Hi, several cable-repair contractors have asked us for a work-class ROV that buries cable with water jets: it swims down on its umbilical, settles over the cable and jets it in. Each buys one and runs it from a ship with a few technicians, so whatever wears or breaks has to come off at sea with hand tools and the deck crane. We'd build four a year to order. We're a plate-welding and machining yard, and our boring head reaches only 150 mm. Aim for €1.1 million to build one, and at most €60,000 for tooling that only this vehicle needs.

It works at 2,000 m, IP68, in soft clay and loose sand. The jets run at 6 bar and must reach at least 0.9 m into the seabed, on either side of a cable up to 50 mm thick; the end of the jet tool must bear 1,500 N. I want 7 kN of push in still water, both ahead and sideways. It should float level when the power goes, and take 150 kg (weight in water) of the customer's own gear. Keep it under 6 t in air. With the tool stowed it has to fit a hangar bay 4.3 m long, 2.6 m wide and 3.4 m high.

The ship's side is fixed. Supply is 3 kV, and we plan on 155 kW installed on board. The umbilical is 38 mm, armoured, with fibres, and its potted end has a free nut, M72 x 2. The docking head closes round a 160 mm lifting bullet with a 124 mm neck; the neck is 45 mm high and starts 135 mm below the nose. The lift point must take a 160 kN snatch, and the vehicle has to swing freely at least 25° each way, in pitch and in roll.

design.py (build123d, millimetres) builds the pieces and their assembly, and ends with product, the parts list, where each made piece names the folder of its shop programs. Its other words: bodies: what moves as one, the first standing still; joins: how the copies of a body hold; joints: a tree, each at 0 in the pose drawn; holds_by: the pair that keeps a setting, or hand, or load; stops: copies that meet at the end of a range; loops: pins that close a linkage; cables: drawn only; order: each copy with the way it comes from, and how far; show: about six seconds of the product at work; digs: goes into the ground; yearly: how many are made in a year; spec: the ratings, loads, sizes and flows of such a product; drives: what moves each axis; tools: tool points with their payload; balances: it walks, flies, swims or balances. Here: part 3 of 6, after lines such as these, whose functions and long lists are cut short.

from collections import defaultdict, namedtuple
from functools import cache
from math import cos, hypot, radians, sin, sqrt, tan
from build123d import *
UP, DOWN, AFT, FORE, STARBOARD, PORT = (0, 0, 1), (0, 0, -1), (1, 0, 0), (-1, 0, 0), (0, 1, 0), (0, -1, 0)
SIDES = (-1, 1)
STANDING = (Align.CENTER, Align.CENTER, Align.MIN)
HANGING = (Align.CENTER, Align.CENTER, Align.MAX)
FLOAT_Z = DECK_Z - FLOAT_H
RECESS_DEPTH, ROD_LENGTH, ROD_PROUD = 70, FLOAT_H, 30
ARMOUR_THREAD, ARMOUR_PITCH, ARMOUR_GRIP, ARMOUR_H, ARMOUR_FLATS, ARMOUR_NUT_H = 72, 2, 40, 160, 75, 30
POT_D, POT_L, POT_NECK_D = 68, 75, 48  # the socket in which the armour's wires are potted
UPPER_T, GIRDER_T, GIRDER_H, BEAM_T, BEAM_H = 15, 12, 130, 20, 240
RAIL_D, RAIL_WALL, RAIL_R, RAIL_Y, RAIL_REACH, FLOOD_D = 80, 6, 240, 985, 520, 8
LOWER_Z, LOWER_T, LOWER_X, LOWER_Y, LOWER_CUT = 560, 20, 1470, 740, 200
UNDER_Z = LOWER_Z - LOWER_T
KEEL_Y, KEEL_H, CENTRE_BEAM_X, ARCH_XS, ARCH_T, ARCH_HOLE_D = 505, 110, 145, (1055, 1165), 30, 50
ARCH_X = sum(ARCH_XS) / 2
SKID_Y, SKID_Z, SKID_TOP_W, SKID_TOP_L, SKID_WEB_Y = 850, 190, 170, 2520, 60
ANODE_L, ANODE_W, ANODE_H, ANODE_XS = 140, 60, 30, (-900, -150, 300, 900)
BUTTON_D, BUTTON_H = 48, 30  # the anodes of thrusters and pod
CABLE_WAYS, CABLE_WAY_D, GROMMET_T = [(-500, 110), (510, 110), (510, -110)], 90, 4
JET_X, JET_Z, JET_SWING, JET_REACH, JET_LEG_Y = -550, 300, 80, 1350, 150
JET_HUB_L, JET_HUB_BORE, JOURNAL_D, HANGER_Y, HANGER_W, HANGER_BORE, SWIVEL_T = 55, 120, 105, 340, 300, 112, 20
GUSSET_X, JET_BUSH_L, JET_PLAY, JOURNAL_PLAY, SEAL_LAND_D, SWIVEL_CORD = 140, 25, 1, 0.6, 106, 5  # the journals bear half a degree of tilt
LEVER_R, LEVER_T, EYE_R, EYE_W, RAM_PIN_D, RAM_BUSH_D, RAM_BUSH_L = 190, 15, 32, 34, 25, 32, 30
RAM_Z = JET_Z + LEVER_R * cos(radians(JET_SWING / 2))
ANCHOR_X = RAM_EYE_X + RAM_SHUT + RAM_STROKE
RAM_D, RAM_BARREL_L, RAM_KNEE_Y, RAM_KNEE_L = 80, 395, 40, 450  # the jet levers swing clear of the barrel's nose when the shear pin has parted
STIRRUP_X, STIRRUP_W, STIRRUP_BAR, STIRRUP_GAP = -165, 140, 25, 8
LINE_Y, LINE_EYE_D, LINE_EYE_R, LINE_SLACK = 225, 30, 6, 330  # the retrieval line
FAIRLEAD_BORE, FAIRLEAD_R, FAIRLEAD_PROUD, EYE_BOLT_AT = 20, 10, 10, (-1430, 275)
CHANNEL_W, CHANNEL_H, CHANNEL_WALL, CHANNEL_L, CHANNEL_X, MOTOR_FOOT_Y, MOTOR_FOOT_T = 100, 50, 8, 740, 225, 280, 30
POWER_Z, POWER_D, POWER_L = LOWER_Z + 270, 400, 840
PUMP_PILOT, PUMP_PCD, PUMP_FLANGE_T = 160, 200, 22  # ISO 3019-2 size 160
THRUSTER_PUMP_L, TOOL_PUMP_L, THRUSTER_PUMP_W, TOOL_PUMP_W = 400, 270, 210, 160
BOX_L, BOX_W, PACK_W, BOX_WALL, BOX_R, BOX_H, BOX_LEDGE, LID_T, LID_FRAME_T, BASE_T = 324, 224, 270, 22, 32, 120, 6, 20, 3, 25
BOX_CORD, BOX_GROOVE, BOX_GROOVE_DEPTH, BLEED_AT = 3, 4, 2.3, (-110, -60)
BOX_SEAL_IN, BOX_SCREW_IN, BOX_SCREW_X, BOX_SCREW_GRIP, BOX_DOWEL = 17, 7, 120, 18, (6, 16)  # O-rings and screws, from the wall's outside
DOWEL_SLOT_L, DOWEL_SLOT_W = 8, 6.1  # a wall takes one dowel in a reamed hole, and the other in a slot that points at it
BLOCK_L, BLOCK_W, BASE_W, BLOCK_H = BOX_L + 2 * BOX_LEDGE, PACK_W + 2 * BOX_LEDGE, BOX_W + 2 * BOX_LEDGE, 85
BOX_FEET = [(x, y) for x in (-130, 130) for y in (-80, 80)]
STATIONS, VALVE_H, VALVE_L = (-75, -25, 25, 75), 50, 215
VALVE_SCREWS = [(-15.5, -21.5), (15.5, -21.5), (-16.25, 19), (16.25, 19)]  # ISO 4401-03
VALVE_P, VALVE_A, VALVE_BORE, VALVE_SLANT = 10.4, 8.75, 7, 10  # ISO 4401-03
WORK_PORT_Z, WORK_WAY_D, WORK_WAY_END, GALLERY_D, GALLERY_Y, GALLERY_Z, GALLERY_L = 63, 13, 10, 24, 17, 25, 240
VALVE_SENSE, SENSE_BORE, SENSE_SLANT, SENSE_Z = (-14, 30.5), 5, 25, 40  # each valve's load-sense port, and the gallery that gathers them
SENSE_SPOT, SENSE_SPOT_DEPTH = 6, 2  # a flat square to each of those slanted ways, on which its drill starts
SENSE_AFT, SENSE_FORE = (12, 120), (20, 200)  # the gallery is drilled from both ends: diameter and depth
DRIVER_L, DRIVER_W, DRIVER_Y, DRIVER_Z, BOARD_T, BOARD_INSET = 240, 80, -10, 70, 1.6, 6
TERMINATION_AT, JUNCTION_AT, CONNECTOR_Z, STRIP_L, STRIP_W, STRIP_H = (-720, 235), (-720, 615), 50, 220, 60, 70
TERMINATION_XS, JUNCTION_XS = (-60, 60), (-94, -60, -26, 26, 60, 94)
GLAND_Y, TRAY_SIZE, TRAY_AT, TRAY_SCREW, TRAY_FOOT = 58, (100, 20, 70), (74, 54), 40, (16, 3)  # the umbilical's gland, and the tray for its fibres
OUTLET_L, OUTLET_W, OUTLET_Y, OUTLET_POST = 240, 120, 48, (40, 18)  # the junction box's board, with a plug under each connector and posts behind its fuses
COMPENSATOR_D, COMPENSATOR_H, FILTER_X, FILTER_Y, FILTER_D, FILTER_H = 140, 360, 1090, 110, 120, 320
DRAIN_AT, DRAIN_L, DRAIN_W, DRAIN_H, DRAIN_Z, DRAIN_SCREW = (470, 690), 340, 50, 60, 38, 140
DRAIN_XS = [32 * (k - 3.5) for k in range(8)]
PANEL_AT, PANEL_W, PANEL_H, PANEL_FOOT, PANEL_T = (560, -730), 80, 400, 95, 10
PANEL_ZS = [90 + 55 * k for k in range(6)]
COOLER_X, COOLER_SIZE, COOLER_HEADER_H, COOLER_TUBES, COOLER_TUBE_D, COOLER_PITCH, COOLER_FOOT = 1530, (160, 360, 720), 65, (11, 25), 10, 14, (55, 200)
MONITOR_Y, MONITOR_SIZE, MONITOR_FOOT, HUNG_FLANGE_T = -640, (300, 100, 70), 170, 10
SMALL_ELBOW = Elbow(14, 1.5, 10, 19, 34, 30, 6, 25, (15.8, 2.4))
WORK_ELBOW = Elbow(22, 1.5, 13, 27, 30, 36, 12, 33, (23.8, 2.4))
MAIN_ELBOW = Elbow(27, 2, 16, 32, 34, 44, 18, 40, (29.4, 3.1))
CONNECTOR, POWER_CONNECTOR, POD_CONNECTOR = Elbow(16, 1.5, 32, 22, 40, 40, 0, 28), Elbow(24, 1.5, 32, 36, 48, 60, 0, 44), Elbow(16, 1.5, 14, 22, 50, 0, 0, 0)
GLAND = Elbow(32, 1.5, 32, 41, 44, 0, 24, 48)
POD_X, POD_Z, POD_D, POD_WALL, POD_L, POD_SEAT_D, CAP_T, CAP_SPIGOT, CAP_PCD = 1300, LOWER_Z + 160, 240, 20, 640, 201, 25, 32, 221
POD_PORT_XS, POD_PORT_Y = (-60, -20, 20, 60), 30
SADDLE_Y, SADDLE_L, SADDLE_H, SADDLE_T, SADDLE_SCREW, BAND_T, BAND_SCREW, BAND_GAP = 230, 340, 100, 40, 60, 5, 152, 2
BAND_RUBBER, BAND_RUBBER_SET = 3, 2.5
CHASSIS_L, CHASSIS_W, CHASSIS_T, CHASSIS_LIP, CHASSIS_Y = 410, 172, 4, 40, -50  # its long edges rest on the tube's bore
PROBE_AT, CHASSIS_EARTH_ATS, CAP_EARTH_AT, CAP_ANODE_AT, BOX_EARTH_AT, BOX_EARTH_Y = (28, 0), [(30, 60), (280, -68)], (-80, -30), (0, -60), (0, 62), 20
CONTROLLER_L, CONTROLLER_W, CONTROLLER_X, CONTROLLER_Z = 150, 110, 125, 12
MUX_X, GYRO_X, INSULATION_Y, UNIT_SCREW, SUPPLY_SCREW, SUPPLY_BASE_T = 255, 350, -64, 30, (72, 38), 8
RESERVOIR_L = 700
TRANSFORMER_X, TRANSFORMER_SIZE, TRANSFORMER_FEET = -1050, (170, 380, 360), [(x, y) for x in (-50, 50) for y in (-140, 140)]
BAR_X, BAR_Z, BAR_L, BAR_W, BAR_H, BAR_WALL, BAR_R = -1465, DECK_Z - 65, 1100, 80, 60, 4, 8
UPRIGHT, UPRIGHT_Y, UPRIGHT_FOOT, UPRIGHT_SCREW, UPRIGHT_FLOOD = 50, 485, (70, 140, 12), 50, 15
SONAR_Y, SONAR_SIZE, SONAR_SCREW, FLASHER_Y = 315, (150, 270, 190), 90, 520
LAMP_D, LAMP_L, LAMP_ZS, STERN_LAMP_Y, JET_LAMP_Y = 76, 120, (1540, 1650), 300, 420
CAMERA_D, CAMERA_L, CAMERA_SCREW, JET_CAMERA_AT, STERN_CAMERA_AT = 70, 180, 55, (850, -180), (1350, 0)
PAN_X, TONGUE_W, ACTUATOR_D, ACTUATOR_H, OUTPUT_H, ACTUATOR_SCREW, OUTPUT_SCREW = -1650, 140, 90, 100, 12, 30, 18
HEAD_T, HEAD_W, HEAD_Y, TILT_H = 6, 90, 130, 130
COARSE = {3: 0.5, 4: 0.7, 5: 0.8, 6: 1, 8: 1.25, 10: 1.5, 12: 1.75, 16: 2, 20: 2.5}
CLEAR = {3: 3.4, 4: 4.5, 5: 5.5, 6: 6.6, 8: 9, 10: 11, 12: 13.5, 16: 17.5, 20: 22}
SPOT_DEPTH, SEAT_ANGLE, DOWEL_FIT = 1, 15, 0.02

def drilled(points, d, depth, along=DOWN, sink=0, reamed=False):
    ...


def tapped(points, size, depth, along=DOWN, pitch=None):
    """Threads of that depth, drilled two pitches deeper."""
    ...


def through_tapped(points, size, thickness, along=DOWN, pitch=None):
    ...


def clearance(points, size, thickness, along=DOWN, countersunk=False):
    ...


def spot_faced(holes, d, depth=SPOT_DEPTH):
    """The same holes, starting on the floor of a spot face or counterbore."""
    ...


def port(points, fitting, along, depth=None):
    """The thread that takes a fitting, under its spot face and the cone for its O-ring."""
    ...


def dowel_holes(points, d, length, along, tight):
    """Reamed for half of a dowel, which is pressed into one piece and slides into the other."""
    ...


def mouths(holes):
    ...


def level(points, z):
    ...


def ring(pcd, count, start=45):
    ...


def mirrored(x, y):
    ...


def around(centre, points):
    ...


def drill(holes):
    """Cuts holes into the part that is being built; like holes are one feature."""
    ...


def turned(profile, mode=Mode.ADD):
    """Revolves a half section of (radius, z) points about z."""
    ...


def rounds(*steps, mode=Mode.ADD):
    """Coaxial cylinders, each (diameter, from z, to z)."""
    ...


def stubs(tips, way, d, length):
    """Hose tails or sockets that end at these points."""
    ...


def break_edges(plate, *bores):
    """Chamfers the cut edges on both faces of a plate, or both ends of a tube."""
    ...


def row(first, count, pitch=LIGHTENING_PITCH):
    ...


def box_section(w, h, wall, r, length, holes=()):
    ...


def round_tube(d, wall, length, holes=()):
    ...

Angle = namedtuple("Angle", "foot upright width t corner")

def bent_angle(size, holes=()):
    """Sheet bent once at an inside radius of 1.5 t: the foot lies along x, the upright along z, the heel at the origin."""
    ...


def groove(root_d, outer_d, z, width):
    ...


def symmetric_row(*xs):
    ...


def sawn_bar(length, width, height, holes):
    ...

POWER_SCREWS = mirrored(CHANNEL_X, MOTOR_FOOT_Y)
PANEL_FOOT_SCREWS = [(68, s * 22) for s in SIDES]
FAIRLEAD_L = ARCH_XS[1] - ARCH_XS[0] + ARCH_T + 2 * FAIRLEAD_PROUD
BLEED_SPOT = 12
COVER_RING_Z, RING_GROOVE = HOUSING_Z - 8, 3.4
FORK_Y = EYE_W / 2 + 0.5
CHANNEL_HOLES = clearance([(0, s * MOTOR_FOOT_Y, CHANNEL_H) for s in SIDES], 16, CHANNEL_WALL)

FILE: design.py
PUMP_BOLTS = ring(PUMP_PCD, 4)
MOTOR_RELIEF_PORT = port([(0, POWER_D / 2 - 12, 0)], SMALL_ELBOW, PORT)
POWER_MOTOR_HOLES = MOTOR_RELIEF_PORT + [h for s in SIDES for h in tapped(level(PUMP_BOLTS, s * POWER_L / 2), 16, 30, (0, 0, -s))]
POWER_PORTS = [(-POWER_D / 2 - 50, 70, 120), (POWER_D / 2 + 30, 60, -120), (POWER_D / 2 + 30, 60, 120)]  # supply, compensator and sensors


def make_channel():
    with BuildPart() as channel:
        Box(CHANNEL_W, CHANNEL_L, CHANNEL_H, align=STANDING)
        Box(CHANNEL_W - 2 * CHANNEL_WALL, CHANNEL_L, CHANNEL_H - CHANNEL_WALL, align=STANDING, mode=Mode.SUBTRACT)
        drill(CHANNEL_HOLES)
    return channel.part


def make_power_motor():
    """Along z, standing on feet toward -y."""
    sole = LOWER_Z + CHANNEL_H - POWER_Z
    with BuildPart() as motor:
        rounds((POWER_D - 24, -POWER_L / 2, POWER_L / 2), *[(POWER_D, s * (POWER_L / 2 - 60), s * (POWER_L / 2 - 15)) for s in SIDES])
        with Locations(*[(0, sole, s * MOTOR_FOOT_Y) for s in SIDES]):
            Box(2 * CHANNEL_X + CHANNEL_W, MOTOR_FOOT_T, 110, align=(Align.CENTER, Align.MIN, Align.CENTER))
            Box(300, 130, 40, align=(Align.CENTER, Align.MIN, Align.CENTER))
        for (x, y, z), d in zip(POWER_PORTS, (56, 22, 24)):
            with Locations((x / 2, y - 40, z)):
                Box(abs(x) + d, d, d)
            stubs([(x, y, z)], STARBOARD, d - 8, 30)
        rounds((210, -300, 300), (80.1, -POWER_L / 2, POWER_L / 2), *[(PUMP_PILOT, s * (POWER_L / 2 - 10), s * POWER_L / 2) for s in SIDES], mode=Mode.SUBTRACT)
        drill(POWER_MOTOR_HOLES + clearance([(x, sole, z) for x, z in POWER_SCREWS], 16, MOTOR_FOOT_T, STARBOARD))
    return motor.part


def make_power_rotor():
    end = POWER_L / 2 - 12
    with BuildPart() as rotor:
        rounds((208, -299.9, 299.9), (80, -end, end))
        for s in SIDES:
            with BuildSketch(Plane.XY.offset(s * end)):
                RegularPolygon(22, 6)
            extrude(amount=-s * 55, mode=Mode.SUBTRACT)
    return rotor.part


def pump_ports(length):
    """Pressure, suction, case drain and the controller's plug."""
    return [(0, 120, length - 60), (125, 0, length - 70), (0, 120, 80), (-90, 60, length / 2)]


def pilot_ports(length):
    """On the controller: the line between the two pumps, and then the load signals."""
    return [(-90, 60, length / 2 + z) for z in (-48, -24, 24)]


PUMP_RING_Z = -4.5


def piston_pump(length, width, pilots):
    with BuildPart() as pump:
        with BuildSketch():
            RectangleRounded(186, 186, 22)
        extrude(amount=PUMP_FLANGE_T)
        rounds((PUMP_PILOT - 0.05, -9, 0), (160, 0, length))
        chamfer(pump.edges().sort_by(Axis.Z)[-1], 12)
        with Locations((0, 0, length / 2)):
            Box(100, width, length - 70)
        with Locations((-70, 0, length / 2)):
            Box(80, 70, 130)  # load-sensing and power controller
        groove(PUMP_PILOT - 4, PUMP_PILOT - 2, PUMP_RING_Z - RING_GROOVE / 2, RING_GROOVE)
        pressure, suction, drain, plug = pump_ports(length)
        stubs([plug, *pilot_ports(length)[:pilots]], STARBOARD, 16, 30)
        stubs([drain], STARBOARD, 24, 50)
        stubs([pressure], STARBOARD, 44, 70)
        stubs([suction], AFT, 56, 70)
        rounds((45.1, -9, 40), (110.1, 40, length - 120), mode=Mode.SUBTRACT)
        drill(clearance(level(PUMP_BOLTS, PUMP_FLANGE_T), 16, PUMP_FLANGE_T))
    return pump.part


def pump_shaft(length):
    with BuildPart() as shaft:
        rounds((45, -11, 45), (110, 40.1, length - 120.1))
        with BuildSketch(Plane.XY.offset(-11)):
            RegularPolygon(21.97, 6)
        extrude(amount=-50)
    return shaft.part


def make_thruster_pump():
    return piston_pump(THRUSTER_PUMP_L, THRUSTER_PUMP_W, 3)


def make_tool_pump():
    return piston_pump(TOOL_PUMP_L, TOOL_PUMP_W, 2)


def make_thruster_pump_shaft():
    return pump_shaft(THRUSTER_PUMP_L)


def make_tool_pump_shaft():
    return pump_shaft(TOOL_PUMP_L)


def lid_screws(width):
    return [(x, s * (width / 2 - BOX_SCREW_IN)) for x in (-BOX_SCREW_X, 0, BOX_SCREW_X) for s in SIDES] + [(s * (BOX_L / 2 - BOX_SCREW_IN), 0) for s in SIDES]


def wall_screws(width):
    return mirrored(BOX_SCREW_X, width / 2 - BOX_SCREW_IN)


WALL_DOWELS = [(s * (BOX_L / 2 - BOX_SCREW_IN), 50) for s in SIDES]  # a wall goes on one way only
DOWEL_SEAT, DOWEL_SLOT = dowel_holes(level(WALL_DOWELS, 0), *BOX_DOWEL, UP, tight=False)


def wall_screw_holes(width, floor):
    """A wall has its own screws, from below, so that its lower seal stays shut when the lid is off."""
    return spot_faced(clearance(level(wall_screws(width), 0), 6, BOX_SCREW_GRIP, UP), 11, floor - BOX_SCREW_GRIP)


def seal_line(width, more=0):
    return RectangleRounded(BOX_L - 2 * BOX_SEAL_IN + more, width - 2 * BOX_SEAL_IN + more, BOX_R - BOX_SEAL_IN + more / 2, mode=Mode.PRIVATE)


def grooved(body, width, top):
    """With an O-ring's groove in its upper face, where the ring lies in sight while the next piece is lowered on it."""
    with BuildPart() as part:
        add(body)
        with BuildSketch(Plane.XY.offset(top)):
            add(seal_line(width, BOX_GROOVE))
            add(seal_line(width, -BOX_GROOVE), mode=Mode.SUBTRACT)
        extrude(amount=-BOX_GROOVE_DEPTH, mode=Mode.SUBTRACT)
    return part.part


def slanted(side, angle=VALVE_SLANT):
    return (0, side * sin(radians(angle)), -cos(radians(angle)))


DRIVER_SCREWS = around((0, DRIVER_Y), mirrored(DRIVER_L / 2 - BOARD_INSET, DRIVER_W / 2 - BOARD_INSET))
MANIFOLD_TOP_HOLES = (tapped([(x + dx, y, BLOCK_H) for x in STATIONS for dx, y in VALVE_SCREWS], 5, 12) + tapped(level(DRIVER_SCREWS, BLOCK_H), 4, 10)
                      + dowel_holes(level(WALL_DOWELS, BLOCK_H), *BOX_DOWEL, DOWN, tight=True))
BOX_FOOT_HOLES = tapped(level(BOX_FEET, 0), 10, 17.5, UP)
WORK_PORTS = {s: port([(x, s * BLOCK_W / 2, WORK_PORT_Z) for x in STATIONS], WORK_ELBOW, (0, -s, 0)) for s in SIDES}
MAIN_PORTS = {s: port([(s * BLOCK_L / 2, s * GALLERY_Y, GALLERY_Z)], MAIN_ELBOW, (-s, 0, 0)) for s in SIDES}  # pressure aft, tank forward
SENSE_Y = round(VALVE_SENSE[1] + (BLOCK_H - SENSE_Z) * tan(radians(SENSE_SLANT)), 1)

SENSE_PORT, SENSE_END = port([(-BLOCK_L / 2, SENSE_Y, SENSE_Z)], SMALL_ELBOW, AFT), port([(BLOCK_L / 2, SENSE_Y, SENSE_Z)], WORK_ELBOW, FORE)
SENSE_DROPS = spot_faced(drilled([(x + VALVE_SENSE[0], VALVE_SENSE[1], BLOCK_H) for x in STATIONS], SENSE_BORE,
                                 round((BLOCK_H - SENSE_Z) / cos(radians(SENSE_SLANT))) - SENSE_SPOT_DEPTH, slanted(1, SENSE_SLANT)), SENSE_SPOT, SENSE_SPOT_DEPTH)
SENSE_WAYS = drilled([(h.at[0] + h.depth, *h.at[1:]) for h in SENSE_PORT], *SENSE_AFT, AFT) + drilled(mouths(SENSE_END), *SENSE_FORE, FORE) + SENSE_DROPS
MANIFOLD_OIL_WAYS = SENSE_WAYS + [h for s in SIDES for h in (
    drilled(mouths(WORK_PORTS[s]), WORK_WAY_D, BLOCK_W / 2 - SPOT_DEPTH - WORK_WAY_END, (0, -s, 0)) + drilled(mouths(MAIN_PORTS[s]), GALLERY_D, GALLERY_L, (-s, 0, 0))
    + drilled([(x, s * VALVE_A, BLOCK_H) for x in STATIONS], VALVE_BORE, 24, slanted(s))
    + drilled([(x + s * VALVE_P, 0, BLOCK_H) for x in STATIONS], VALVE_BORE, 60, slanted(s)))]
MANIFOLD_PORTS = SENSE_END + [h for s in SIDES for h in WORK_PORTS[s] + MAIN_PORTS[s]]


def make_valve_manifold():
    holes = MANIFOLD_TOP_HOLES + BOX_FOOT_HOLES + wall_screw_holes(PACK_W, BLOCK_H) + MANIFOLD_PORTS + SENSE_PORT + MANIFOLD_OIL_WAYS
    return grooved(sawn_bar(BLOCK_L, BLOCK_W, BLOCK_H, holes), PACK_W, BLOCK_H)


def earth_holes(points, along=DOWN):
    """Tapped after coating, so that their threads are bare."""
    return tapped(points, 6, 14, along)


STRIP_SCREWS, OUTLET_SCREWS = [(s * (STRIP_L / 2 + 8), 0) for s in SIDES], mirrored(OUTLET_L / 2 - BOARD_INSET, OUTLET_W / 2 - BOARD_INSET) + mirrored(*OUTLET_POST)
TRAY_SCREWS = around(TRAY_AT, [(s * TRAY_SCREW, 0) for s in SIDES])  # the after one shares its hole with the outlet board
BASE_TOP_HOLES = (tapped(level(STRIP_SCREWS, BASE_T), 6, 18) + tapped(level(OUTLET_SCREWS + TRAY_SCREWS[:1], BASE_T), 4, 10)
                  + dowel_holes(level(WALL_DOWELS, BASE_T), *BOX_DOWEL, DOWN, tight=True))
BASE_EARTHS = earth_holes([(*BOX_EARTH_AT, BASE_T)]) + earth_holes([(BLOCK_L / 2, BOX_EARTH_Y, BASE_T / 2)], FORE)
WALL_EARTHS = earth_holes([(BOX_L / 2, BOX_EARTH_Y, CONNECTOR_Z)], FORE)


def make_box_base():
    return grooved(sawn_bar(BLOCK_L, BASE_W, BASE_T, BASE_TOP_HOLES + BOX_FOOT_HOLES + wall_screw_holes(BOX_W, BASE_T) + BASE_EARTHS), BOX_W, BASE_T)


def bulkhead_holes(points, connector, along):
    """Plain, so that a connector is pushed in with its key where it is wanted, and held by a nut."""
    return spot_faced(drilled(points, connector.thread + 0.25, BOX_WALL, along), connector.spot)


PACK_LINK_Y, PACK_LINK_Z, BOX_DRAIN_Z = 55, 95, 8
OIL_PORT = port([(BOX_L / 2, -PACK_LINK_Y, CONNECTOR_Z)], SMALL_ELBOW, FORE, BOX_WALL + 2 * SMALL_ELBOW.pitch)
OIL_RELIEF_PORT = port([(-BOX_L / 2, -PACK_LINK_Y, PACK_LINK_Z)], SMALL_ELBOW, AFT, BOX_WALL + 2 * SMALL_ELBOW.pitch)
BOX_DRAIN = spot_faced(through_tapped([(-BOX_L / 2, PACK_LINK_Y + 15, BOX_DRAIN_Z)], 6, BOX_WALL, AFT), BLEED_SPOT)
PACK_LINKS = [h for s in SIDES for h in bulkhead_holes([(s * BOX_L / 2, PACK_LINK_Y, PACK_LINK_Z)], CONNECTOR, (-s, 0, 0))]
TERMINATION_LINKS = (bulkhead_holes([(x, -BOX_W / 2, CONNECTOR_Z) for x in TERMINATION_XS], POWER_CONNECTOR, STARBOARD)  # transformer and motor
                     + bulkhead_holes([(TERMINATION_XS[0], BOX_W / 2, CONNECTOR_Z)], POWER_CONNECTOR, PORT))  # fibres to the pod
GLAND_HOLES = bulkhead_holes([(-BOX_L / 2, GLAND_Y, CONNECTOR_Z)], GLAND, AFT)
JUNCTION_LINKS = [h for s in SIDES for h in bulkhead_holes([(x, s * BOX_W / 2, CONNECTOR_Z) for x in JUNCTION_XS], CONNECTOR, (0, -s, 0))]


def rim_holes(width):
    return tapped(level(lid_screws(width), BOX_H), 6, 20) + tapped(level(wall_screws(width), 0), 6, 20, UP) + [DOWEL_SEAT]


def box_wall(width, links):
    body = grooved(box_section(BOX_L, width, BOX_WALL, BOX_R, BOX_H, links + OIL_PORT + OIL_RELIEF_PORT + BOX_DRAIN + rim_holes(width)), width, BOX_H)
    with BuildPart() as wall:
        add(body)
        with BuildSketch():
            with Locations(DOWEL_SLOT.at):
                SlotOverall(DOWEL_SLOT_L, DOWEL_SLOT_W)
        extrude(amount=DOWEL_SLOT.depth, mode=Mode.SUBTRACT)
    return wall.part


def make_pack_wall():
    return box_wall(PACK_W, PACK_LINKS)


def make_termination_wall():
    return box_wall(BOX_W, TERMINATION_LINKS + GLAND_HOLES + WALL_EARTHS)


def make_junction_wall():
    return box_wall(BOX_W, JUNCTION_LINKS)


def lid_frame(width):
    with BuildPart() as frame:
        with BuildSketch():
            RectangleRounded(BLOCK_L, width + 2 * BOX_LEDGE, BOX_R + BOX_LEDGE)
            RectangleRounded(BOX_L - 2 * BOX_WALL, width - 2 * BOX_WALL, BOX_R - BOX_WALL, mode=Mode.SUBTRACT)
            with Locations(*lid_screws(width)):
                Circle(CLEAR[6] / 2, mode=Mode.SUBTRACT)
        extrude(amount=LID_FRAME_T)
    return frame.part


def make_lid_frame():
    return lid_frame(BOX_W)


def make_pack_lid_frame():
    return lid_frame(PACK_W)


def box_o_ring(width):
    path = seal_line(width).wire()
    with BuildPart() as seal:
        with BuildSketch(Plane(path @ 0, z_dir=path % 0)):
            Circle(BOX_CORD / 2)
        sweep(path=path)
    return seal.part


def lid_holes(width):
    return clearance(level(lid_screws(width), LID_T), 6, LID_T) + through_tapped([(*BLEED_AT, LID_T)], 6, LID_T)


def box_lid(width):
    """At the 1 bar of its box's relief it bears 14 MPa, and lifts 0.06 off an O-ring that is squeezed 0.7."""
    with BuildPart() as lid:
        with BuildSketch():
            RectangleRounded(BLOCK_L, width + 2 * BOX_LEDGE, BOX_R + BOX_LEDGE)
        extrude(amount=LID_T)
        drill(lid_holes(width))
    return lid.part


def make_box_lid():
    return box_lid(BOX_W)


def make_pack_lid():
    return box_lid(PACK_W)


VALVE_PLUG = (0, 70, VALVE_H + 8)


def make_valve():
    with BuildPart() as valve:
        Box(46, 72, VALVE_H, align=STANDING)
        with Locations((0, 0, VALVE_H / 2)):
            Cylinder(22, VALVE_L, rotation=(90, 0, 0))
        with Locations(VALVE_PLUG):
            Box(20, 20, 20, align=HANGING)
        drill(clearance(level(VALVE_SCREWS, VALVE_H), 5, VALVE_H) + drilled([(s * VALVE_P, 0, 0) for s in SIDES] + [(0, s * VALVE_A, 0) for s in SIDES], VALVE_BORE, 18, UP))
        drill(drilled([(*VALVE_SENSE, 0)], SENSE_BORE, 10, UP))
    return valve.part


def board(length, width, posts=()):
    with BuildPart() as pcb:
        with BuildSketch():
            Rectangle(length, width)
            with Locations(*mirrored(length / 2 - BOARD_INSET, width / 2 - BOARD_INSET), *posts):
                Circle(4.3 / 2, mode=Mode.SUBTRACT)
        extrude(amount=BOARD_T)
    return pcb.part


def make_driver_board():
    return board(DRIVER_L, DRIVER_W)


def make_controller_board():
    return board(CONTROLLER_L, CONTROLLER_W)


def make_outlet_board():
    return board(OUTLET_L, OUTLET_W, mirrored(*OUTLET_POST))


def spacer_holes(height):
    return tapped([(0, 0, height)], 4, 8)


def board_spacer(height):
    with BuildPart() as spacer:
        with BuildSketch():
            RegularPolygon(3.5, 6, major_radius=False)
        extrude(amount=height)
        rounds((4, -6, 0))
        drill(spacer_holes(height))
    return spacer.part


def make_terminal_strip():
    with BuildPart() as strip:
        Box(STRIP_L + 32, 30, 8, align=STANDING)
        Box(STRIP_L, STRIP_W, STRIP_H, align=STANDING)
        with Locations((0, 0, STRIP_H)):
            with GridLocations(17, 1, 12, 1):
                Box(3, STRIP_W, 16, mode=Mode.SUBTRACT)
        drill(clearance(level(STRIP_SCREWS, 8), 6, 8))
    return strip.part


def make_fibre_tray():
    """It stands on edge beside the terminal strip; the origin lies between its screws."""
    (length, width, height), (foot, foot_t) = TRAY_SIZE, TRAY_FOOT
    with BuildPart() as tray:
        Box(length, foot, foot_t, align=STANDING)
        with Locations((0, (foot + width) / 2, 0)):
            Box(length, width, height, align=STANDING)
        drill(clearance([(s * TRAY_SCREW, 0, foot_t) for s in SIDES], 4, foot_t))
    return tray.part


def make_cable_gland():
    """Its cap squeezes a seal and a collet on the sheath of the umbilical's core."""
    with BuildPart() as gland:
        for z, height in ((0, 10), (16, GLAND.reach - 22)):
            with BuildSketch(Plane.XY.offset(z)):
                RegularPolygon(GLAND.flats / 2, 6, major_radius=False)
            extrude(amount=height)
        rounds((GLAND.thread, -GLAND.grip, 0), (GLAND.flats - 4, 0, GLAND.reach))
        rounds((GLAND.bore, -GLAND.grip, GLAND.reach), mode=Mode.SUBTRACT)
    return gland.part


def make_oil_relief():
    """A sprung poppet that lets oil out to the sea, and no water in."""
    with BuildPart() as valve:
        with BuildSketch():
            RegularPolygon(SMALL_ELBOW.flats / 2, 6, major_radius=False)
        extrude(amount=12)
        rounds((SMALL_ELBOW.thread, -SMALL_ELBOW.grip, 0), (SMALL_ELBOW.flats - 1, 12, 30))
        rounds((8, -SMALL_ELBOW.grip, 6), (12, 27, 30), mode=Mode.SUBTRACT)
    return valve.part


def elbow(size):
    """A right-angle fitting or connector: its thread points to -z, its outlet to +x."""
    body = size.flats - 3
    with BuildPart() as fitting:
        with BuildSketch():
            RegularPolygon(size.flats / 2, 6, major_radius=False)
        extrude(amount=8)
        rounds((size.thread, -size.grip, 0), (body - 2, 0, size.reach))
        with Locations((0, 0, size.reach)):
            Box(body, body, body)
        stubs([(size.rise, 0, size.reach)], AFT, body - 1, size.rise)
        if size.bore:
            rounds((size.bore, -size.grip, size.reach), mode=Mode.SUBTRACT)
            with Locations(Plane((-size.bore / 3, 0, size.reach), z_dir=AFT)):
                Cylinder(size.bore / 2 - 0.5, size.rise + size.bore, align=STANDING, mode=Mode.SUBTRACT)
    return fitting.part


def make_port_plug():
    with BuildPart() as plug:
        rounds((WORK_ELBOW.thread, -WORK_ELBOW.grip, 0), (WORK_ELBOW.flats, 0, 5))
        key_socket(5, 10, 8)
    return plug.part


NIPPLE_H = 34


def make_drain_nipple():
    with BuildPart() as nipple:
        with BuildSketch():
            RegularPolygon(SMALL_ELBOW.flats / 2, 6, major_radius=False)
        extrude(amount=8)
        rounds((SMALL_ELBOW.thread, -SMALL_ELBOW.grip, NIPPLE_H))
        rounds((SMALL_ELBOW.bore, -SMALL_ELBOW.grip, NIPPLE_H), mode=Mode.SUBTRACT)
    return nipple.part


DRAIN_TOP_PORTS = port([(x, 0, DRAIN_H) for x in DRAIN_XS], SMALL_ELBOW, DOWN)
DRAIN_END_PORTS = [h for s in SIDES for h in port([(s * DRAIN_L / 2, 0, DRAIN_Z)], WORK_ELBOW, (-s, 0, 0))]
DRAIN_GALLERY = [way for h in DRAIN_END_PORTS for way in drilled([h.at], 20, DRAIN_L / 2, h.along)]
DRAIN_FOOT_HOLES = tapped([(s * DRAIN_SCREW, 0, 0) for s in SIDES], 10, 17.5, UP)


def make_drain_block():
    return sawn_bar(DRAIN_L, DRAIN_W, DRAIN_H, DRAIN_END_PORTS + DRAIN_GALLERY + DRAIN_TOP_PORTS + DRAIN_FOOT_HOLES)


FILL_PANEL = Angle(PANEL_FOOT, PANEL_H, PANEL_W, PANEL_T, 8)
FILL_PANEL_HOLES = clearance(level(PANEL_FOOT_SCREWS, PANEL_T), 10, PANEL_T) + clearance([(0, 0, z) for z in PANEL_ZS], 16, PANEL_T, AFT)
COUPLING_THREAD, COUPLING_TAIL, BULKHEAD_NUT_H = 22, 40, 8


def make_fill_panel():
    return bent_angle(FILL_PANEL, FILL_PANEL_HOLES)


def make_coupling():
    with BuildPart() as coupling:
        with BuildSketch():
            RegularPolygon(12, 6, major_radius=False)
        extrude(amount=12)
        rounds((16, -COUPLING_THREAD, 0), (12, -COUPLING_TAIL, 0), (18, 12, 24), (14, 24, 40))
    return coupling.part


def bulkhead_nut(thread, flats):
    with BuildPart() as nut:
        with BuildSketch():
            RegularPolygon(flats / 2, 6, major_radius=False)
            Circle(thread / 2, mode=Mode.SUBTRACT)
        extrude(amount=BULKHEAD_NUT_H)
    return nut.part


CAN_FOOT = tapped([(0, 0, 0)], 12, 28, UP)
COMPENSATOR_PORTS = level([(0, -35), (0, 35), (35, 0)], COMPENSATOR_H + 25)  # fill, feed and level sensor
FILTER_PORTS = [(0, -32, FILTER_H + 25), (-30, 24, FILTER_H + 25), (30, 24, FILTER_H + 25)]  # in, out, out
# Two suctions, the return, three drains, the sensors' plug and the fill coupling.
RESERVOIR_PORTS, RESERVOIR_PORT_DS = level([(0, -160), (0, -90), (-50, 0), (0, 140), (50, -25), (50, 30), (50, 85), (50, 140)], POD_D / 2 + 55), (56, 56, 56, 24, 24, 24, 16, 24)
RESERVOIR_RELIEF_PORT = port([(-50, 90, POD_D / 2 + 25)], SMALL_ELBOW, DOWN)
COOLER_PORTS = [(-COOLER_SIZE[0] / 2 - 25, y, -HUNG_FLANGE_T - COOLER_HEADER_H / 2) for y in (-65, 65, 155, 0)]  # three in, one out
MONITOR_PLUGS = [(x, s * 25, -MONITOR_SIZE[2] - 25) for s in SIDES for x in row(-120, 7, 40)]
TRANSFORMER_HOLES = tapped(level(TRANSFORMER_FEET, 0), 12, 28, UP)
TRANSFORMER_PORTS = [(0, s * 110, TRANSFORMER_SIZE[2] + 35) for s in SIDES]


def make_compensator():
    with BuildPart() as can:
        rounds((COMPENSATOR_D - 14, 0, COMPENSATOR_H), (COMPENSATOR_D, 0, 24), (COMPENSATOR_D, 190, 220), (COMPENSATOR_D, COMPENSATOR_H - 24, COMPENSATOR_H))
        stubs(COMPENSATOR_PORTS, UP, 16, 30)
        drill(CAN_FOOT)
    return can.part


def make_filter():
    with BuildPart() as can:
        rounds((FILTER_D - 20, 0, FILTER_H), (FILTER_D, FILTER_H - 90, FILTER_H))
        stubs(FILTER_PORTS, UP, 40, 30)
        drill(CAN_FOOT)
    return can.part


def make_reservoir():
    with BuildPart() as reservoir:
        Cylinder(POD_D / 2, RESERVOIR_L, rotation=(90, 0, 0))
        chamfer(reservoir.edges().filter_by(GeomType.CIRCLE), 15)
        with Locations((0, 0, POD_D / 2)):
            Box(160, 2 * SADDLE_Y - SADDLE_T - 1, 50)  # the bands lie either side of this port block
        for tip, d in zip(RESERVOIR_PORTS, RESERVOIR_PORT_DS):
            stubs([tip], UP, d, 35)
        drill(RESERVOIR_RELIEF_PORT)
    return reservoir.part


def make_oil_cooler():
    """It hangs from its flange. 5.1 m2 of tubes at the edge of the stern thrusters' wash shed 90 kW with the oil 35 K over the sea."""
    length, width, height = COOLER_SIZE
    with BuildPart() as cooler:
        Box(length, 2 * COOLER_FOOT[1] + 40, HUNG_FLANGE_T, align=HANGING)
        with Locations((0, 0, -HUNG_FLANGE_T), (0, 0, COOLER_HEADER_H - HUNG_FLANGE_T - height)):
            Box(length, width, COOLER_HEADER_H, align=HANGING)
        with GridLocations(COOLER_PITCH, COOLER_PITCH, *COOLER_TUBES):
            Cylinder(COOLER_TUBE_D / 2, height, align=HANGING)
        stubs(COOLER_PORTS[:3], FORE, 36, 30)
        stubs(COOLER_PORTS[3:], FORE, 56, 30)
        drill(clearance(level(mirrored(*COOLER_FOOT), 0), 12, HUNG_FLANGE_T))
    return cooler.part


def make_monitor():
    with BuildPart() as monitor:
        Box(*MONITOR_SIZE, align=HANGING)
        fillet(monitor.edges().filter_by(Axis.Z), 10)
        Box(2 * MONITOR_FOOT + 30, 40, HUNG_FLANGE_T, align=HANGING)
        stubs(MONITOR_PLUGS, DOWN, 18, 30)
        drill(clearance([(s * MONITOR_FOOT, 0, 0) for s in SIDES], 8, HUNG_FLANGE_T))
    return monitor.part


def make_transformer():
    length, width, height = TRANSFORMER_SIZE
    with BuildPart() as tank:
        Box(length - 16, width - 16, height, align=STANDING)
        fillet(tank.edges().filter_by(Axis.Z), 15)
        with Locations((0, 0, height)):
            Box(length, width, 25, align=HANGING)
        stubs(TRANSFORMER_PORTS, UP, 34, 40)
        drill(TRANSFORMER_HOLES)
    return tank.part


# ================================================================ pod
CAP_SCREWS = ring(CAP_PCD, 4)
POD_TUBE_HOLES = [h for s in SIDES for h in tapped(level(CAP_SCREWS, s * POD_L / 2), 6, 17, (0, 0, -s))]
POD_PORTS = [(x, POD_PORT_Y, CAP_T) for x in POD_PORT_XS]
DEPTH_PORT, RELIEF_PORT = (0, 0, CAP_T), (0, 70, CAP_T)
CHASSIS_SCREWS, SUPPLY_SCREWS = [(s * 50, CHASSIS_Y + 27) for s in SIDES], mirrored(*SUPPLY_SCREW)
CAP_HOLES = clearance(level(CAP_SCREWS, CAP_T), 6, CAP_T) + through_tapped(level(ring(CAP_PCD, 2, 90), CAP_T), 6, CAP_T)  # two of its screws jack it off in the tapped ones
CAP_ANODE_HOLES, CAP_EARTHS = tapped([(*CAP_ANODE_AT, CAP_T)], 8, 18), earth_holes([(*CAP_EARTH_AT, CAP_T)])
CAP_PORTS = port([*POD_PORTS, DEPTH_PORT, RELIEF_PORT], POD_CONNECTOR, DOWN) + drilled([*POD_PORTS, DEPTH_PORT, RELIEF_PORT], 10, CAP_T + CAP_SPIGOT + 1)
BLIND_CAP_BONDS = CAP_ANODE_HOLES + earth_holes(level(SUPPLY_SCREWS, -CAP_SPIGOT), UP)
CONNECTOR_CAP_BONDS = CAP_ANODE_HOLES + CAP_EARTHS + earth_holes(level(CHASSIS_SCREWS, -CAP_SPIGOT), UP)
CAP_RING_ZS, CAP_GROOVE = (-10, -22), 5.4


def make_pod_tube():
    outer, seat, bore, end = POD_D / 2, POD_SEAT_D / 2, POD_D / 2 - POD_WALL, POD_L / 2
    half = [(bore, end - CAP_SPIGOT - 5), (seat, end - CAP_SPIGOT - 3), (seat, end - 3), (seat + 1.2, end), (outer - 1, end), (outer, end - 1)]
    with BuildPart() as tube:
        turned([*half, *[(r, -z) for r, z in reversed(half)]])
        drill(POD_TUBE_HOLES)
    return tube.part


def pod_cap(holes):
    spigot = POD_SEAT_D / 2 - 0.05
    with BuildPart() as cap:
        turned([(0, -CAP_SPIGOT), (spigot - 1, -CAP_SPIGOT), (spigot, 2 - CAP_SPIGOT), (spigot, 0), (POD_D / 2 - 0.5, 0), (POD_D / 2, 0.5),
                (POD_D / 2, CAP_T - 1.5), (POD_D / 2 - 1.5, CAP_T), (0, CAP_T)])
        for z in CAP_RING_ZS:
            groove(POD_SEAT_D - 6.4, POD_SEAT_D, z - CAP_GROOVE / 2, CAP_GROOVE)
        drill(CAP_HOLES + holes)
    return cap.part


def make_blind_cap():
    return pod_cap(BLIND_CAP_BONDS)


def make_connector_cap():
    return pod_cap(CAP_PORTS + CONNECTOR_CAP_BONDS)


CHASSIS = Angle(CHASSIS_L, CHASSIS_LIP, CHASSIS_W, CHASSIS_T, 4)
CONTROLLER_SCREWS = around((CONTROLLER_X, 0), mirrored(CONTROLLER_L / 2 - BOARD_INSET, CONTROLLER_W / 2 - BOARD_INSET))
MODULE_SCREWS = [p for s in SIDES for p in ((MUX_X, s * UNIT_SCREW), (GYRO_X, s * UNIT_SCREW), (GYRO_X + s * UNIT_SCREW, INSULATION_Y))]
CHASSIS_EARTHS = through_tapped(level(CHASSIS_EARTH_ATS, CHASSIS_T), 4, CHASSIS_T)
POD_CHASSIS_HOLES = (through_tapped(level([*CONTROLLER_SCREWS, PROBE_AT], CHASSIS_T), 4, CHASSIS_T) + clearance(level(MODULE_SCREWS, CHASSIS_T), 4, CHASSIS_T)
                     + clearance([(CHASSIS_T, y, z - CHASSIS_Y) for y, z in CHASSIS_SCREWS], 6, CHASSIS_T, FORE))
MODULE_HOLES = tapped([(0, s * UNIT_SCREW, 0) for s in SIDES], 4, 8, UP)
MUX_SIZE, GYRO_SIZE, INSULATION_SIZE, SUPPLY_SIZE, PROBE_H = (80, 110, 40), (86, 86, 70), (34, 90, 60), (130, 100, 110), 8


def make_pod_chassis():
    return bent_angle(CHASSIS, POD_CHASSIS_HOLES + CHASSIS_EARTHS)


def pod_module(size):
    with BuildPart() as module:
        Box(*size, align=STANDING)
        fillet(module.edges().filter_by(Axis.Z), 5)
        drill(MODULE_HOLES)
    return module.part


def make_power_supply():
    """Its baseplate passes the 70 W that it loses through the blind cap to the sea."""
    with BuildPart() as supply:
        Box(2 * SUPPLY_SCREW[0] + 16, SUPPLY_SIZE[1], SUPPLY_BASE_T, align=STANDING)
        Box(*SUPPLY_SIZE, align=STANDING)
        drill(clearance(level(SUPPLY_SCREWS, SUPPLY_BASE_T), 6, SUPPLY_BASE_T))
    return supply.part


def make_leak_probe():
    """Its tip hangs 3 over the tube's floor."""
    with BuildPart() as probe:
        with BuildSketch():
            RegularPolygon(3.5, 6, major_radius=False)
        extrude(amount=PROBE_H)
        rounds((4, -6, 0), (3, POD_WALL - POD_D / 2 - CHASSIS_Y - CHASSIS_T + 3, 0))
    return probe.part


def cap_fitting(flats, d, height):
    """A straight connector, sensor or valve that screws into the pod's cap."""
    with BuildPart() as fitting:
        with BuildSketch():
            RegularPolygon(flats / 2, 6, major_radius=False)
        extrude(amount=12)
        rounds((POD_CONNECTOR.thread, -POD_CONNECTOR.grip, 0), (d, 12, height))
    return fitting.part


SADDLE_HOLES = tapped([(s * BAND_SCREW, SADDLE_H, SADDLE_T / 2) for s in SIDES], 10, 30, PORT) + tapped([(s * SADDLE_SCREW, 0, SADDLE_T / 2) for s in SIDES], 12, 34, STARBOARD)


def make_saddle():
    with BuildPart() as saddle:
        with BuildSketch():
            Rectangle(SADDLE_L, SADDLE_H, align=(Align.CENTER, Align.MIN))
            with Locations((0, POD_Z - LOWER_Z)):
                Circle(POD_D / 2, mode=Mode.SUBTRACT)
        extrude(amount=SADDLE_T)
        drill(SADDLE_HOLES)
    return saddle.part


BAND_R, BAND_FOOT_R = (POD_D + BAND_T) / 2 + BAND_RUBBER_SET, 2 * BAND_T
BAND_DROP = POD_Z - LOWER_Z - SADDLE_H - BAND_GAP - BAND_T / 2
BAND_HOLES = clearance([(s * BAND_SCREW, BAND_T / 2 - BAND_DROP, 0) for s in SIDES], 10, BAND_T, PORT)


def make_band():
    """About the axis of what it holds."""
    with BuildPart() as band:
        with BuildLine() as path:
            CenterArc((0, 0), BAND_R, 0, 180)
            for s in SIDES:
                FilletPolyline((s * BAND_R, 0), (s * BAND_R, -BAND_DROP), (s * SADDLE_L / 2, -BAND_DROP), radius=BAND_FOOT_R)
        with BuildSketch(Plane.YZ.offset(SADDLE_L / 2)):
            with Locations((-BAND_DROP, 0)):
                Rectangle(BAND_T, SADDLE_T)
        sweep(path=path.wire())
        drill(BAND_HOLES)
    return band.part


def make_band_rubber():
    with BuildPart() as strip:
        with BuildSketch(Plane.XZ):
            with Locations((POD_D / 2, 0)):
                Rectangle(BAND_RUBBER, SADDLE_T, align=(Align.MIN, Align.CENTER))
        revolve(axis=Axis.Z, revolution_arc=180)
    return strip.part


# ================================================================ light bar, camera head and sensors
def inside_screw(at, along, across, size, access):
    """A screw hole in one wall of a box section, and a hole for its head and key in the other."""
    far = Vector(at) + Vector(along) * across
    return clearance([at], size, BAR_WALL, along) + drilled([far], access, BAR_WALL + 1, [-v for v in along])


UPRIGHT_Z = FLOAT_Z + UPRIGHT_FOOT[2]
UPRIGHT_L = BAR_Z - BAR_H / 2 - UPRIGHT_Z
LIGHT_BAR_HOLES = ([h for s in SIDES for h in inside_screw((0, BAR_H / 2, SONAR_Y + s * SONAR_SCREW + BAR_L / 2), PORT, BAR_H, 10, 18)]
                   + inside_screw((-BAR_W / 2, 0, FLASHER_Y + BAR_L / 2), AFT, BAR_W, 8, 15))
UPRIGHT_HOLES = ([h for z in LAMP_ZS for h in inside_screw((-UPRIGHT / 2, 0, z - UPRIGHT_Z), AFT, UPRIGHT, 10, 18)]
                 + drilled([(UPRIGHT / 2, 0, z) for z in (UPRIGHT_FLOOD, UPRIGHT_L - UPRIGHT_FLOOD)], FLOOD_D, BAR_WALL + 1, FORE))  # drain and vent
UPRIGHT_FOOT_HOLES = clearance([(0, s * UPRIGHT_SCREW, UPRIGHT_FOOT[2]) for s in SIDES], 10, UPRIGHT_FOOT[2])


def make_light_bar():
    tube = box_section(BAR_W, BAR_H, BAR_WALL, BAR_R, BAR_L)
    with BuildPart() as bar:
        add(tube)
        break_edges(bar)
        drill(LIGHT_BAR_HOLES)
    return bar.part


def make_upright():
    return box_section(UPRIGHT, UPRIGHT, BAR_WALL, BAR_R, UPRIGHT_L, UPRIGHT_HOLES)


def make_upright_foot():
    with BuildPart() as foot:
        with BuildSketch():
            RectangleRounded(*UPRIGHT_FOOT[:2], 8)
        extrude(amount=UPRIGHT_FOOT[2])
        drill(UPRIGHT_FOOT_HOLES)
    return foot.part


SONAR_HOLES = tapped([(0, s * SONAR_SCREW, 0) for s in SIDES], 10, 24)
SONAR_PLUG = (7, -40, -SONAR_SIZE[2] - 25)
LAMP_HOLES, LAMP_PLUGS = tapped([(0, 0, 0)], 10, 24, UP), [(LAMP_D / 2 + 10, 0, z) for z in (20, 44)]
FLASHER_HOLES, FLASHER_PLUG = tapped([(0, 0, 0)], 8, 24, FORE), (-30, 0, -75)
CAMERA_HOLES, CAMERA_PLUG = tapped([(s * CAMERA_SCREW, 0, 0) for s in SIDES], 8, 18), (CAMERA_L / 2 + 20, 0, -CAMERA_D / 2 - 8)
DOPPLER_HOLES, DOPPLER_PLUG = tapped([(0, s * 40, 0) for s in SIDES], 8, 18), (0, 100, -60)
ALTIMETER_HOLES, ALTIMETER_PLUG = tapped([(0, 0, 0)], 8, 18), (0, 55, -60)
ACTUATOR_HOLES, ACTUATOR_PLUGS = tapped([(0, s * ACTUATOR_SCREW, 0) for s in SIDES], 8, 18, UP), [(ACTUATOR_D / 2 + 18, y, 40) for y in (-14, 14)]
OUTPUT_HOLES = tapped([(0, s * OUTPUT_SCREW, ACTUATOR_H + OUTPUT_H) for s in SIDES], 6, 13)


def make_sonar():
    length, width, height = SONAR_SIZE
    with BuildPart() as sonar:
        with Locations((BAR_W / 2 - 5, 0, 0)):
            Box(length, width, height, align=(Align.MAX, Align.CENTER, Align.MAX))
        fillet(sonar.edges().filter_by(Axis.Z).group_by(Axis.X)[0], 70)
        stubs([SONAR_PLUG], DOWN, 22, 30)
        drill(SONAR_HOLES)
    return sonar.part


def make_lamp():
    with BuildPart() as lamp:
        turned([(0, 0), (24, 0), (30, 8), (30, 60), (LAMP_D / 2, 75), (LAMP_D / 2, LAMP_L), (LAMP_D / 2 - 5, LAMP_L), (LAMP_D / 2 - 7, LAMP_L - 5), (0, LAMP_L - 5)])
        stubs(LAMP_PLUGS, AFT, 16, 28)
        drill(LAMP_HOLES)
    return lamp.part


def make_flasher():
    with BuildPart() as flasher:
        Box(16, 30, 40, align=(Align.MAX, Align.CENTER, Align.CENTER))
        with Locations((FLASHER_PLUG[0], 0, 0)):
            Cylinder(24, 110)
        fillet(flasher.edges().sort_by(Axis.Z)[-1], 14)
        stubs([FLASHER_PLUG], DOWN, 16, 25)
        drill(FLASHER_HOLES)
    return flasher.part


def make_camera():
    """It hangs from its pad and looks along -x."""
    with BuildPart() as camera:
        Box(2 * CAMERA_SCREW + 24, 30, 24, align=HANGING)
        with Locations((0, 0, CAMERA_PLUG[2])):
            Cylinder(CAMERA_D / 2, CAMERA_L, rotation=(0, 90, 0))
        with Locations((-CAMERA_L / 2, 0, CAMERA_PLUG[2])):
            Cone(CAMERA_D / 2 - 5, 0, 24, rotation=(0, 90, 0), align=STANDING, mode=Mode.SUBTRACT)
        stubs([CAMERA_PLUG], AFT, 18, 25)
        drill(CAMERA_HOLES)
    return camera.part


def make_doppler_log():
    with BuildPart() as log:
        turned([(0, 0), (75, 0), (75, -130), (25, -160), (0, -160)])
        with PolarLocations(46, 4, 45):
            with Locations(Location((0, 0, -142), (0, -31, 0))):
                Cylinder(24, 16)
        stubs([DOPPLER_PLUG], STARBOARD, 20, 35)
        drill(DOPPLER_HOLES)
    return log.part


def make_altimeter():
    with BuildPart() as altimeter:
        rounds((56, -150, 0), (66, -180, -150))
        stubs([ALTIMETER_PLUG], STARBOARD, 18, 35)
        drill(ALTIMETER_HOLES)
    return altimeter.part


def make_actuator():
    with BuildPart() as case:
        rounds((ACTUATOR_D, 0, ACTUATOR_H))
        chamfer(case.edges().filter_by(GeomType.CIRCLE), 3)
        stubs(ACTUATOR_PLUGS, AFT, 16, 30)
        rounds((56.1, ACTUATOR_H - 20, ACTUATOR_H), (64.1, ACTUATOR_H - 40, ACTUATOR_H - 20), mode=Mode.SUBTRACT)
        drill(ACTUATOR_HOLES)
    return case.part


def make_actuator_output():
    with BuildPart() as output:
        rounds((56, ACTUATOR_H - 25, ACTUATOR_H + OUTPUT_H), (64, ACTUATOR_H - 39.9, ACTUATOR_H - 20.1))
        drill(OUTPUT_HOLES)
    return output.part


PAN_BRACKET = Angle(HEAD_Y + HEAD_T + 40, TILT_H + HEAD_W / 2, HEAD_W, HEAD_T, 15)
PAN_BRACKET_HOLES = (clearance([(HEAD_Y + HEAD_T + s * OUTPUT_SCREW, 0, HEAD_T) for s in SIDES], 6, HEAD_T)
                     + clearance([(0, 0, TILT_H + s * ACTUATOR_SCREW) for s in SIDES], 8, HEAD_T, AFT))
CAMERA_PLATE_HOLES = clearance([(0, s * OUTPUT_SCREW, HEAD_T) for s in SIDES], 6, HEAD_T, countersunk=True) + clearance([(s * CAMERA_SCREW, 0, HEAD_T) for s in SIDES], 8, HEAD_T)


def make_pan_bracket():
    return bent_angle(PAN_BRACKET, PAN_BRACKET_HOLES)


def make_camera_plate():
    with BuildPart() as plate:
        with BuildSketch():
            SlotOverall(2 * CAMERA_SCREW + 40, 64)
        extrude(amount=HEAD_T)
        break_edges(plate)
        drill(CAMERA_PLATE_HOLES)
    return plate.part


def make_armour_termination():
    """It stays on the umbilical and doesn't turn: the potted socket, its neck, and the bend restrictor."""
    pot, neck, floor = POT_D / 2, POT_NECK_D / 2, -ARMOUR_GRIP - POT_L
    with BuildPart() as socket:
        turned([(0, floor), (pot - 2, floor), (pot, floor + 2), (pot, -ARMOUR_GRIP), (neck, -ARMOUR_GRIP), (neck, ARMOUR_NUT_H + 2), (32, ARMOUR_NUT_H + 2), (24, ARMOUR_H), (0, ARMOUR_H)])
        rounds((26, floor, 60), (39, 60, ARMOUR_H), mode=Mode.SUBTRACT)
    return socket.part


def make_armour_nut():
    """It runs free on the termination's neck, and holds the socket down by its shoulder: 160 kN bears there with 90 MPa."""
    with BuildPart() as nut:
        with BuildSketch():
            RegularPolygon(ARMOUR_FLATS / 2, 6, major_radius=False)
        extrude(amount=ARMOUR_NUT_H)
        rounds((ARMOUR_THREAD, -ARMOUR_GRIP, 0))
        rounds((POT_NECK_D + 0.4, -ARMOUR_GRIP, ARMOUR_NUT_H), mode=Mode.SUBTRACT)
    return nut.part


def insert_holes(size, height):
    return tapped([(0, 0, height)], size, height - 4 * COARSE[size])


def bonded_insert(size, d, height):
    with BuildPart() as insert:
        rounds((d, 0, height))
        drill(insert_holes(size, height))
    return insert.part

# ================================================================ standard parts, all A4 stainless
SOCKET_HEADS = {4: (7, 3), 5: (8.5, 4), 6: (10, 5), 8: (13, 6), 10: (16, 8), 12: (18, 10), 16: (24, 14), 20: (30, 17)}  # head and key
LOCK_NUTS = {10: (16, 8.4, 11.4), 16: (24, 14.8, 19.6), 20: (30, 18, 24)}  # across flats, hexagon, height
WASHERS, TOOTHED_WASHERS = {10: (10.5, 20, 2), 20: (21, 37, 3)}, {4: (4.3, 8, 0.5), 6: (6.4, 11, 0.7)}  # bore, outside, thickness


def key_socket(z, key, depth):
    with BuildSketch(Plane.XY.offset(z), mode=Mode.PRIVATE) as socket:
        RegularPolygon(key / 2, 6, major_radius=False)
    extrude(socket.sketch, -depth, mode=Mode.SUBTRACT)


def cap_screw(d, length):
    head, key = SOCKET_HEADS[d]
    with BuildPart() as screw:
        turned([(0, -length), (d / 2 - 0.5, -length), (d / 2, 0.5 - length), (d / 2, 0), (head / 2, 0), (head / 2, 0.9 * d), (head / 2 - 0.1 * d, d), (0, d)])
        key_socket(d, key, 0.55 * d)
    return screw.part


def countersunk_screw(d, length):
    with BuildPart() as screw:
        turned([(0, -length), (d / 2 - 0.5, -length), (d / 2, 0.5 - length), (d / 2, -0.62 * d), (1.12 * d, 0), (0, 0)])
        key_socket(0, {6: 4, 10: 6}[d], 0.44 * d)
    return screw.part


def lock_nut(d):
    flats, hexagon, height = LOCK_NUTS[d]
    with BuildPart() as nut:
        with BuildSketch():
            RegularPolygon(flats / 2, 6, major_radius=False)
        extrude(amount=hexagon)
        turned([(0, hexagon), (0.47 * flats, hexagon), (0.4 * flats, height), (0, height)])
        rounds((d, 0, height), mode=Mode.SUBTRACT)
    return nut.part


def washer(bore, outside, t):
    return round_tube(outside, (outside - bore) / 2, t)


def dowel(d, length):
    with BuildPart() as pin:
        rounds((d, 0, length))
        chamfer(pin.edges().filter_by(GeomType.CIRCLE), 0.1 * d)
    return pin.part


def o_ring(bore, cord):
    with BuildPart() as seal:
        Torus((bore + cord) / 2, cord / 2)
    return seal.part


def make_tie_rod():
    with BuildPart() as rod:
        rounds((16, -ROD_LENGTH, 0))
        chamfer(rod.edges().filter_by(GeomType.CIRCLE), 0.6)
    return rod.part


# ================================================================ where each copy goes, in the order of assembly
PLACES, BODIES, JOINS = defaultdict(list), defaultdict(list, frame=[]), []
HOME = Location()


def lengthwise(y, z, t, x=0):
    """A plate that stands fore and aft, with its middle at y."""
    return Plane((x, y + t / 2, z), AFT, PORT).location


def crosswise(x, z, t, y=0):
    return Plane((x - t / 2, y, z), STARBOARD, AFT).location


def facing(points, way=UP, x_dir=None):
    return [Plane(origin=p, x_dir=x_dir, z_dir=way).location for p in points]


def pointing(place, way):
    return tuple(round(v, 6) for v in (place * Pos(*way)).position - place.position)


def opposite(way):
    return tuple(-v for v in way)


def join(how, copies, to):
    JOINS.extend([a, b, how] for a in copies for b in to)


class Stage:
    """A run of assembly steps, with places and ways in a frame of its own."""

    def __init__(self, at=HOME, body="frame"):
        self.at, self.body, self.steps = at, body, []

    def copy(self, piece, place, body):
        PLACES[piece].append(self.at * place)
        name = f"{piece}-{len(PLACES[piece])}"
        BODIES[body or self.body].append(name)
        return name

    def step(self, copies, way, travel):
        self.steps.append({"put": copies, "from": pointing(self.at, way), "travel": travel} if self.steps else {"put": copies})
        return copies

    def then(self, way, travel):
        """The way out of the last step goes on round a corner."""
        last = self.steps[-1]
        first = tuple(last["travel"] * v for v in last["from"])
        self.steps[-1] = {"put": last["put"], "path": [first, tuple(travel * v for v in pointing(self.at, way))]}

    def put(self, piece, places=HOME, way=UP, travel=100, body=None):
        return self.step([self.copy(piece, p, body) for p in (places if isinstance(places, list) else [places])], way, travel)

    def insert(self, piece, places, travel=50, body=None):
        """Screws, nuts, pins and fittings, which come along their own z."""
        return self.put(piece, places, pointing(places[0], UP), travel, body)

    def screws(self, size, length, points, way=UP, body=None):
        return self.insert(f"Screw M{size}x{length}", facing(points, way), length + 2, body)

    def unit(self, parts, place, way=UP, travel=100):
        """The fixed and the moving part of a bought unit, as {piece: body}."""
        return self.step([self.copy(piece, place, body) for piece, body in parts.items()], way, travel)

    def bench(self, at=HOME, body=None):
        return Stage(self.at * at, body or self.body)

    def fit(self, name, bench, way=UP, travel=100):
        self.steps.append({"group": name, "steps": bench.steps})
        self.step(["@" + name], way, travel)


FAIRLEAD = Plane((FAIRLEAD_L / 2 - ARCH_X, LINE_Y, UNDER_Z - KEEL_H / 2), UP, FORE).location
EYE_BOLT = Plane((*EYE_BOLT_AT, UNDER_Z), AFT, DOWN).location


def build_lower_frame(yard):
    """MIG fillet welds, made with the deck upside down. The jet hangers are welded while bolted to the ends of one mandrel, which keeps them in line and square."""
    deck = yard.put("Lower deck", Pos(0, 0, UNDER_Z))
    under = lambda piece, places: yard.put(piece, places, DOWN, 360)
    beam = under("Centre beam", crosswise(CENTRE_BEAM_X, UNDER_Z, BEAM_T))
    lugs = under("Ram lug", [lengthwise(s * (FORK_Y + LEVER_T / 2), RAM_Z, LEVER_T, ANCHOR_X) for s in SIDES])
    keels = under("Keel girder", [Pos(0, 0, UNDER_Z) * lengthwise(s * KEEL_Y, 0, BEAM_T) for s in SIDES])
    hangers = under("Jet hanger", [Plane((JET_X, s * HANGER_Y, JET_Z), (-s, 0, 0), (0, s, 0)).location for s in SIDES])
    knees = under("Ram knee", [lengthwise(s * RAM_KNEE_Y, UNDER_Z, LEVER_T, CENTRE_BEAM_X + BEAM_T / 2) for s in SIDES])
    join("weld", beam + lugs + keels + hangers + knees + under("Ram stirrup", crosswise(STIRRUP_X, UNDER_Z, GIRDER_T)), deck)
    join("weld", lugs + keels + knees, beam)
    for s, keel, hanger in zip(SIDES, keels, hangers):
        places = [Plane((JET_X + x - s * LEVER_T / 2, s * (HANGER_Y + BEAM_T), UNDER_Z), (0, s, 0), (s, 0, 0)).location for x in symmetric_row(GUSSET_X)]
        join("weld", under("Hanger gusset", places), [keel, hanger, *deck])
    for end in SIDES:
        arches = under("Arch", [crosswise(end * x, UNDER_Z, ARCH_T) for x in ARCH_XS])
        join("weld", arches, deck)
        join("weld", arches[:1], keels)
        if end < 0:
            join("weld", yard.put("Fairlead", FAIRLEAD, FORE, FAIRLEAD_L), arches)
        join("weld", under("Skid pad", [Pos(end * ARCH_X, s * SKID_Y, SKID_Z) for s in SIDES]), arches)
    join("glue", yard.put("Deck grommet", facing(level(CABLE_WAYS, LOWER_Z))), deck)


def fit_anodes(stage, points, way, lie=AFT):
    """Every anode sits on a seat that is masked from the coat, and its screw goes dry into bare metal."""
    stage.insert("Anode", facing(points, way, lie))
    stage.insert("Screw M10x30", facing([Vector(p) + Vector(way) * ANODE_H / 2 for p in points], way))


def fit_button_anode(stage, holes):
    seat = facing(mouths(holes), opposite(holes[0].along))[0]
    stage.insert("Button anode", [seat])
    stage.insert("Screw M8x30", [seat * Pos(0, 0, BUTTON_H / 2)])


def bonding_screws(stage, size, length, points, way=UP):
    """They go dry into bare threads, over toothed washers that bite through the coat."""
    stage.insert(f"Toothed washer M{size}", facing(points, way), 10)
    stage.screws(size, length, [Vector(p) + Vector(way) * TOOTHED_WASHERS[size][2] for p in points], way)


def build_anodes(yard):
    for s in SIDES:
        fit_anodes(yard, [(x, s * (KEEL_Y + BEAM_T / 2), UNDER_Z - KEEL_H / 2) for x in ANODE_XS], (0, s, 0))
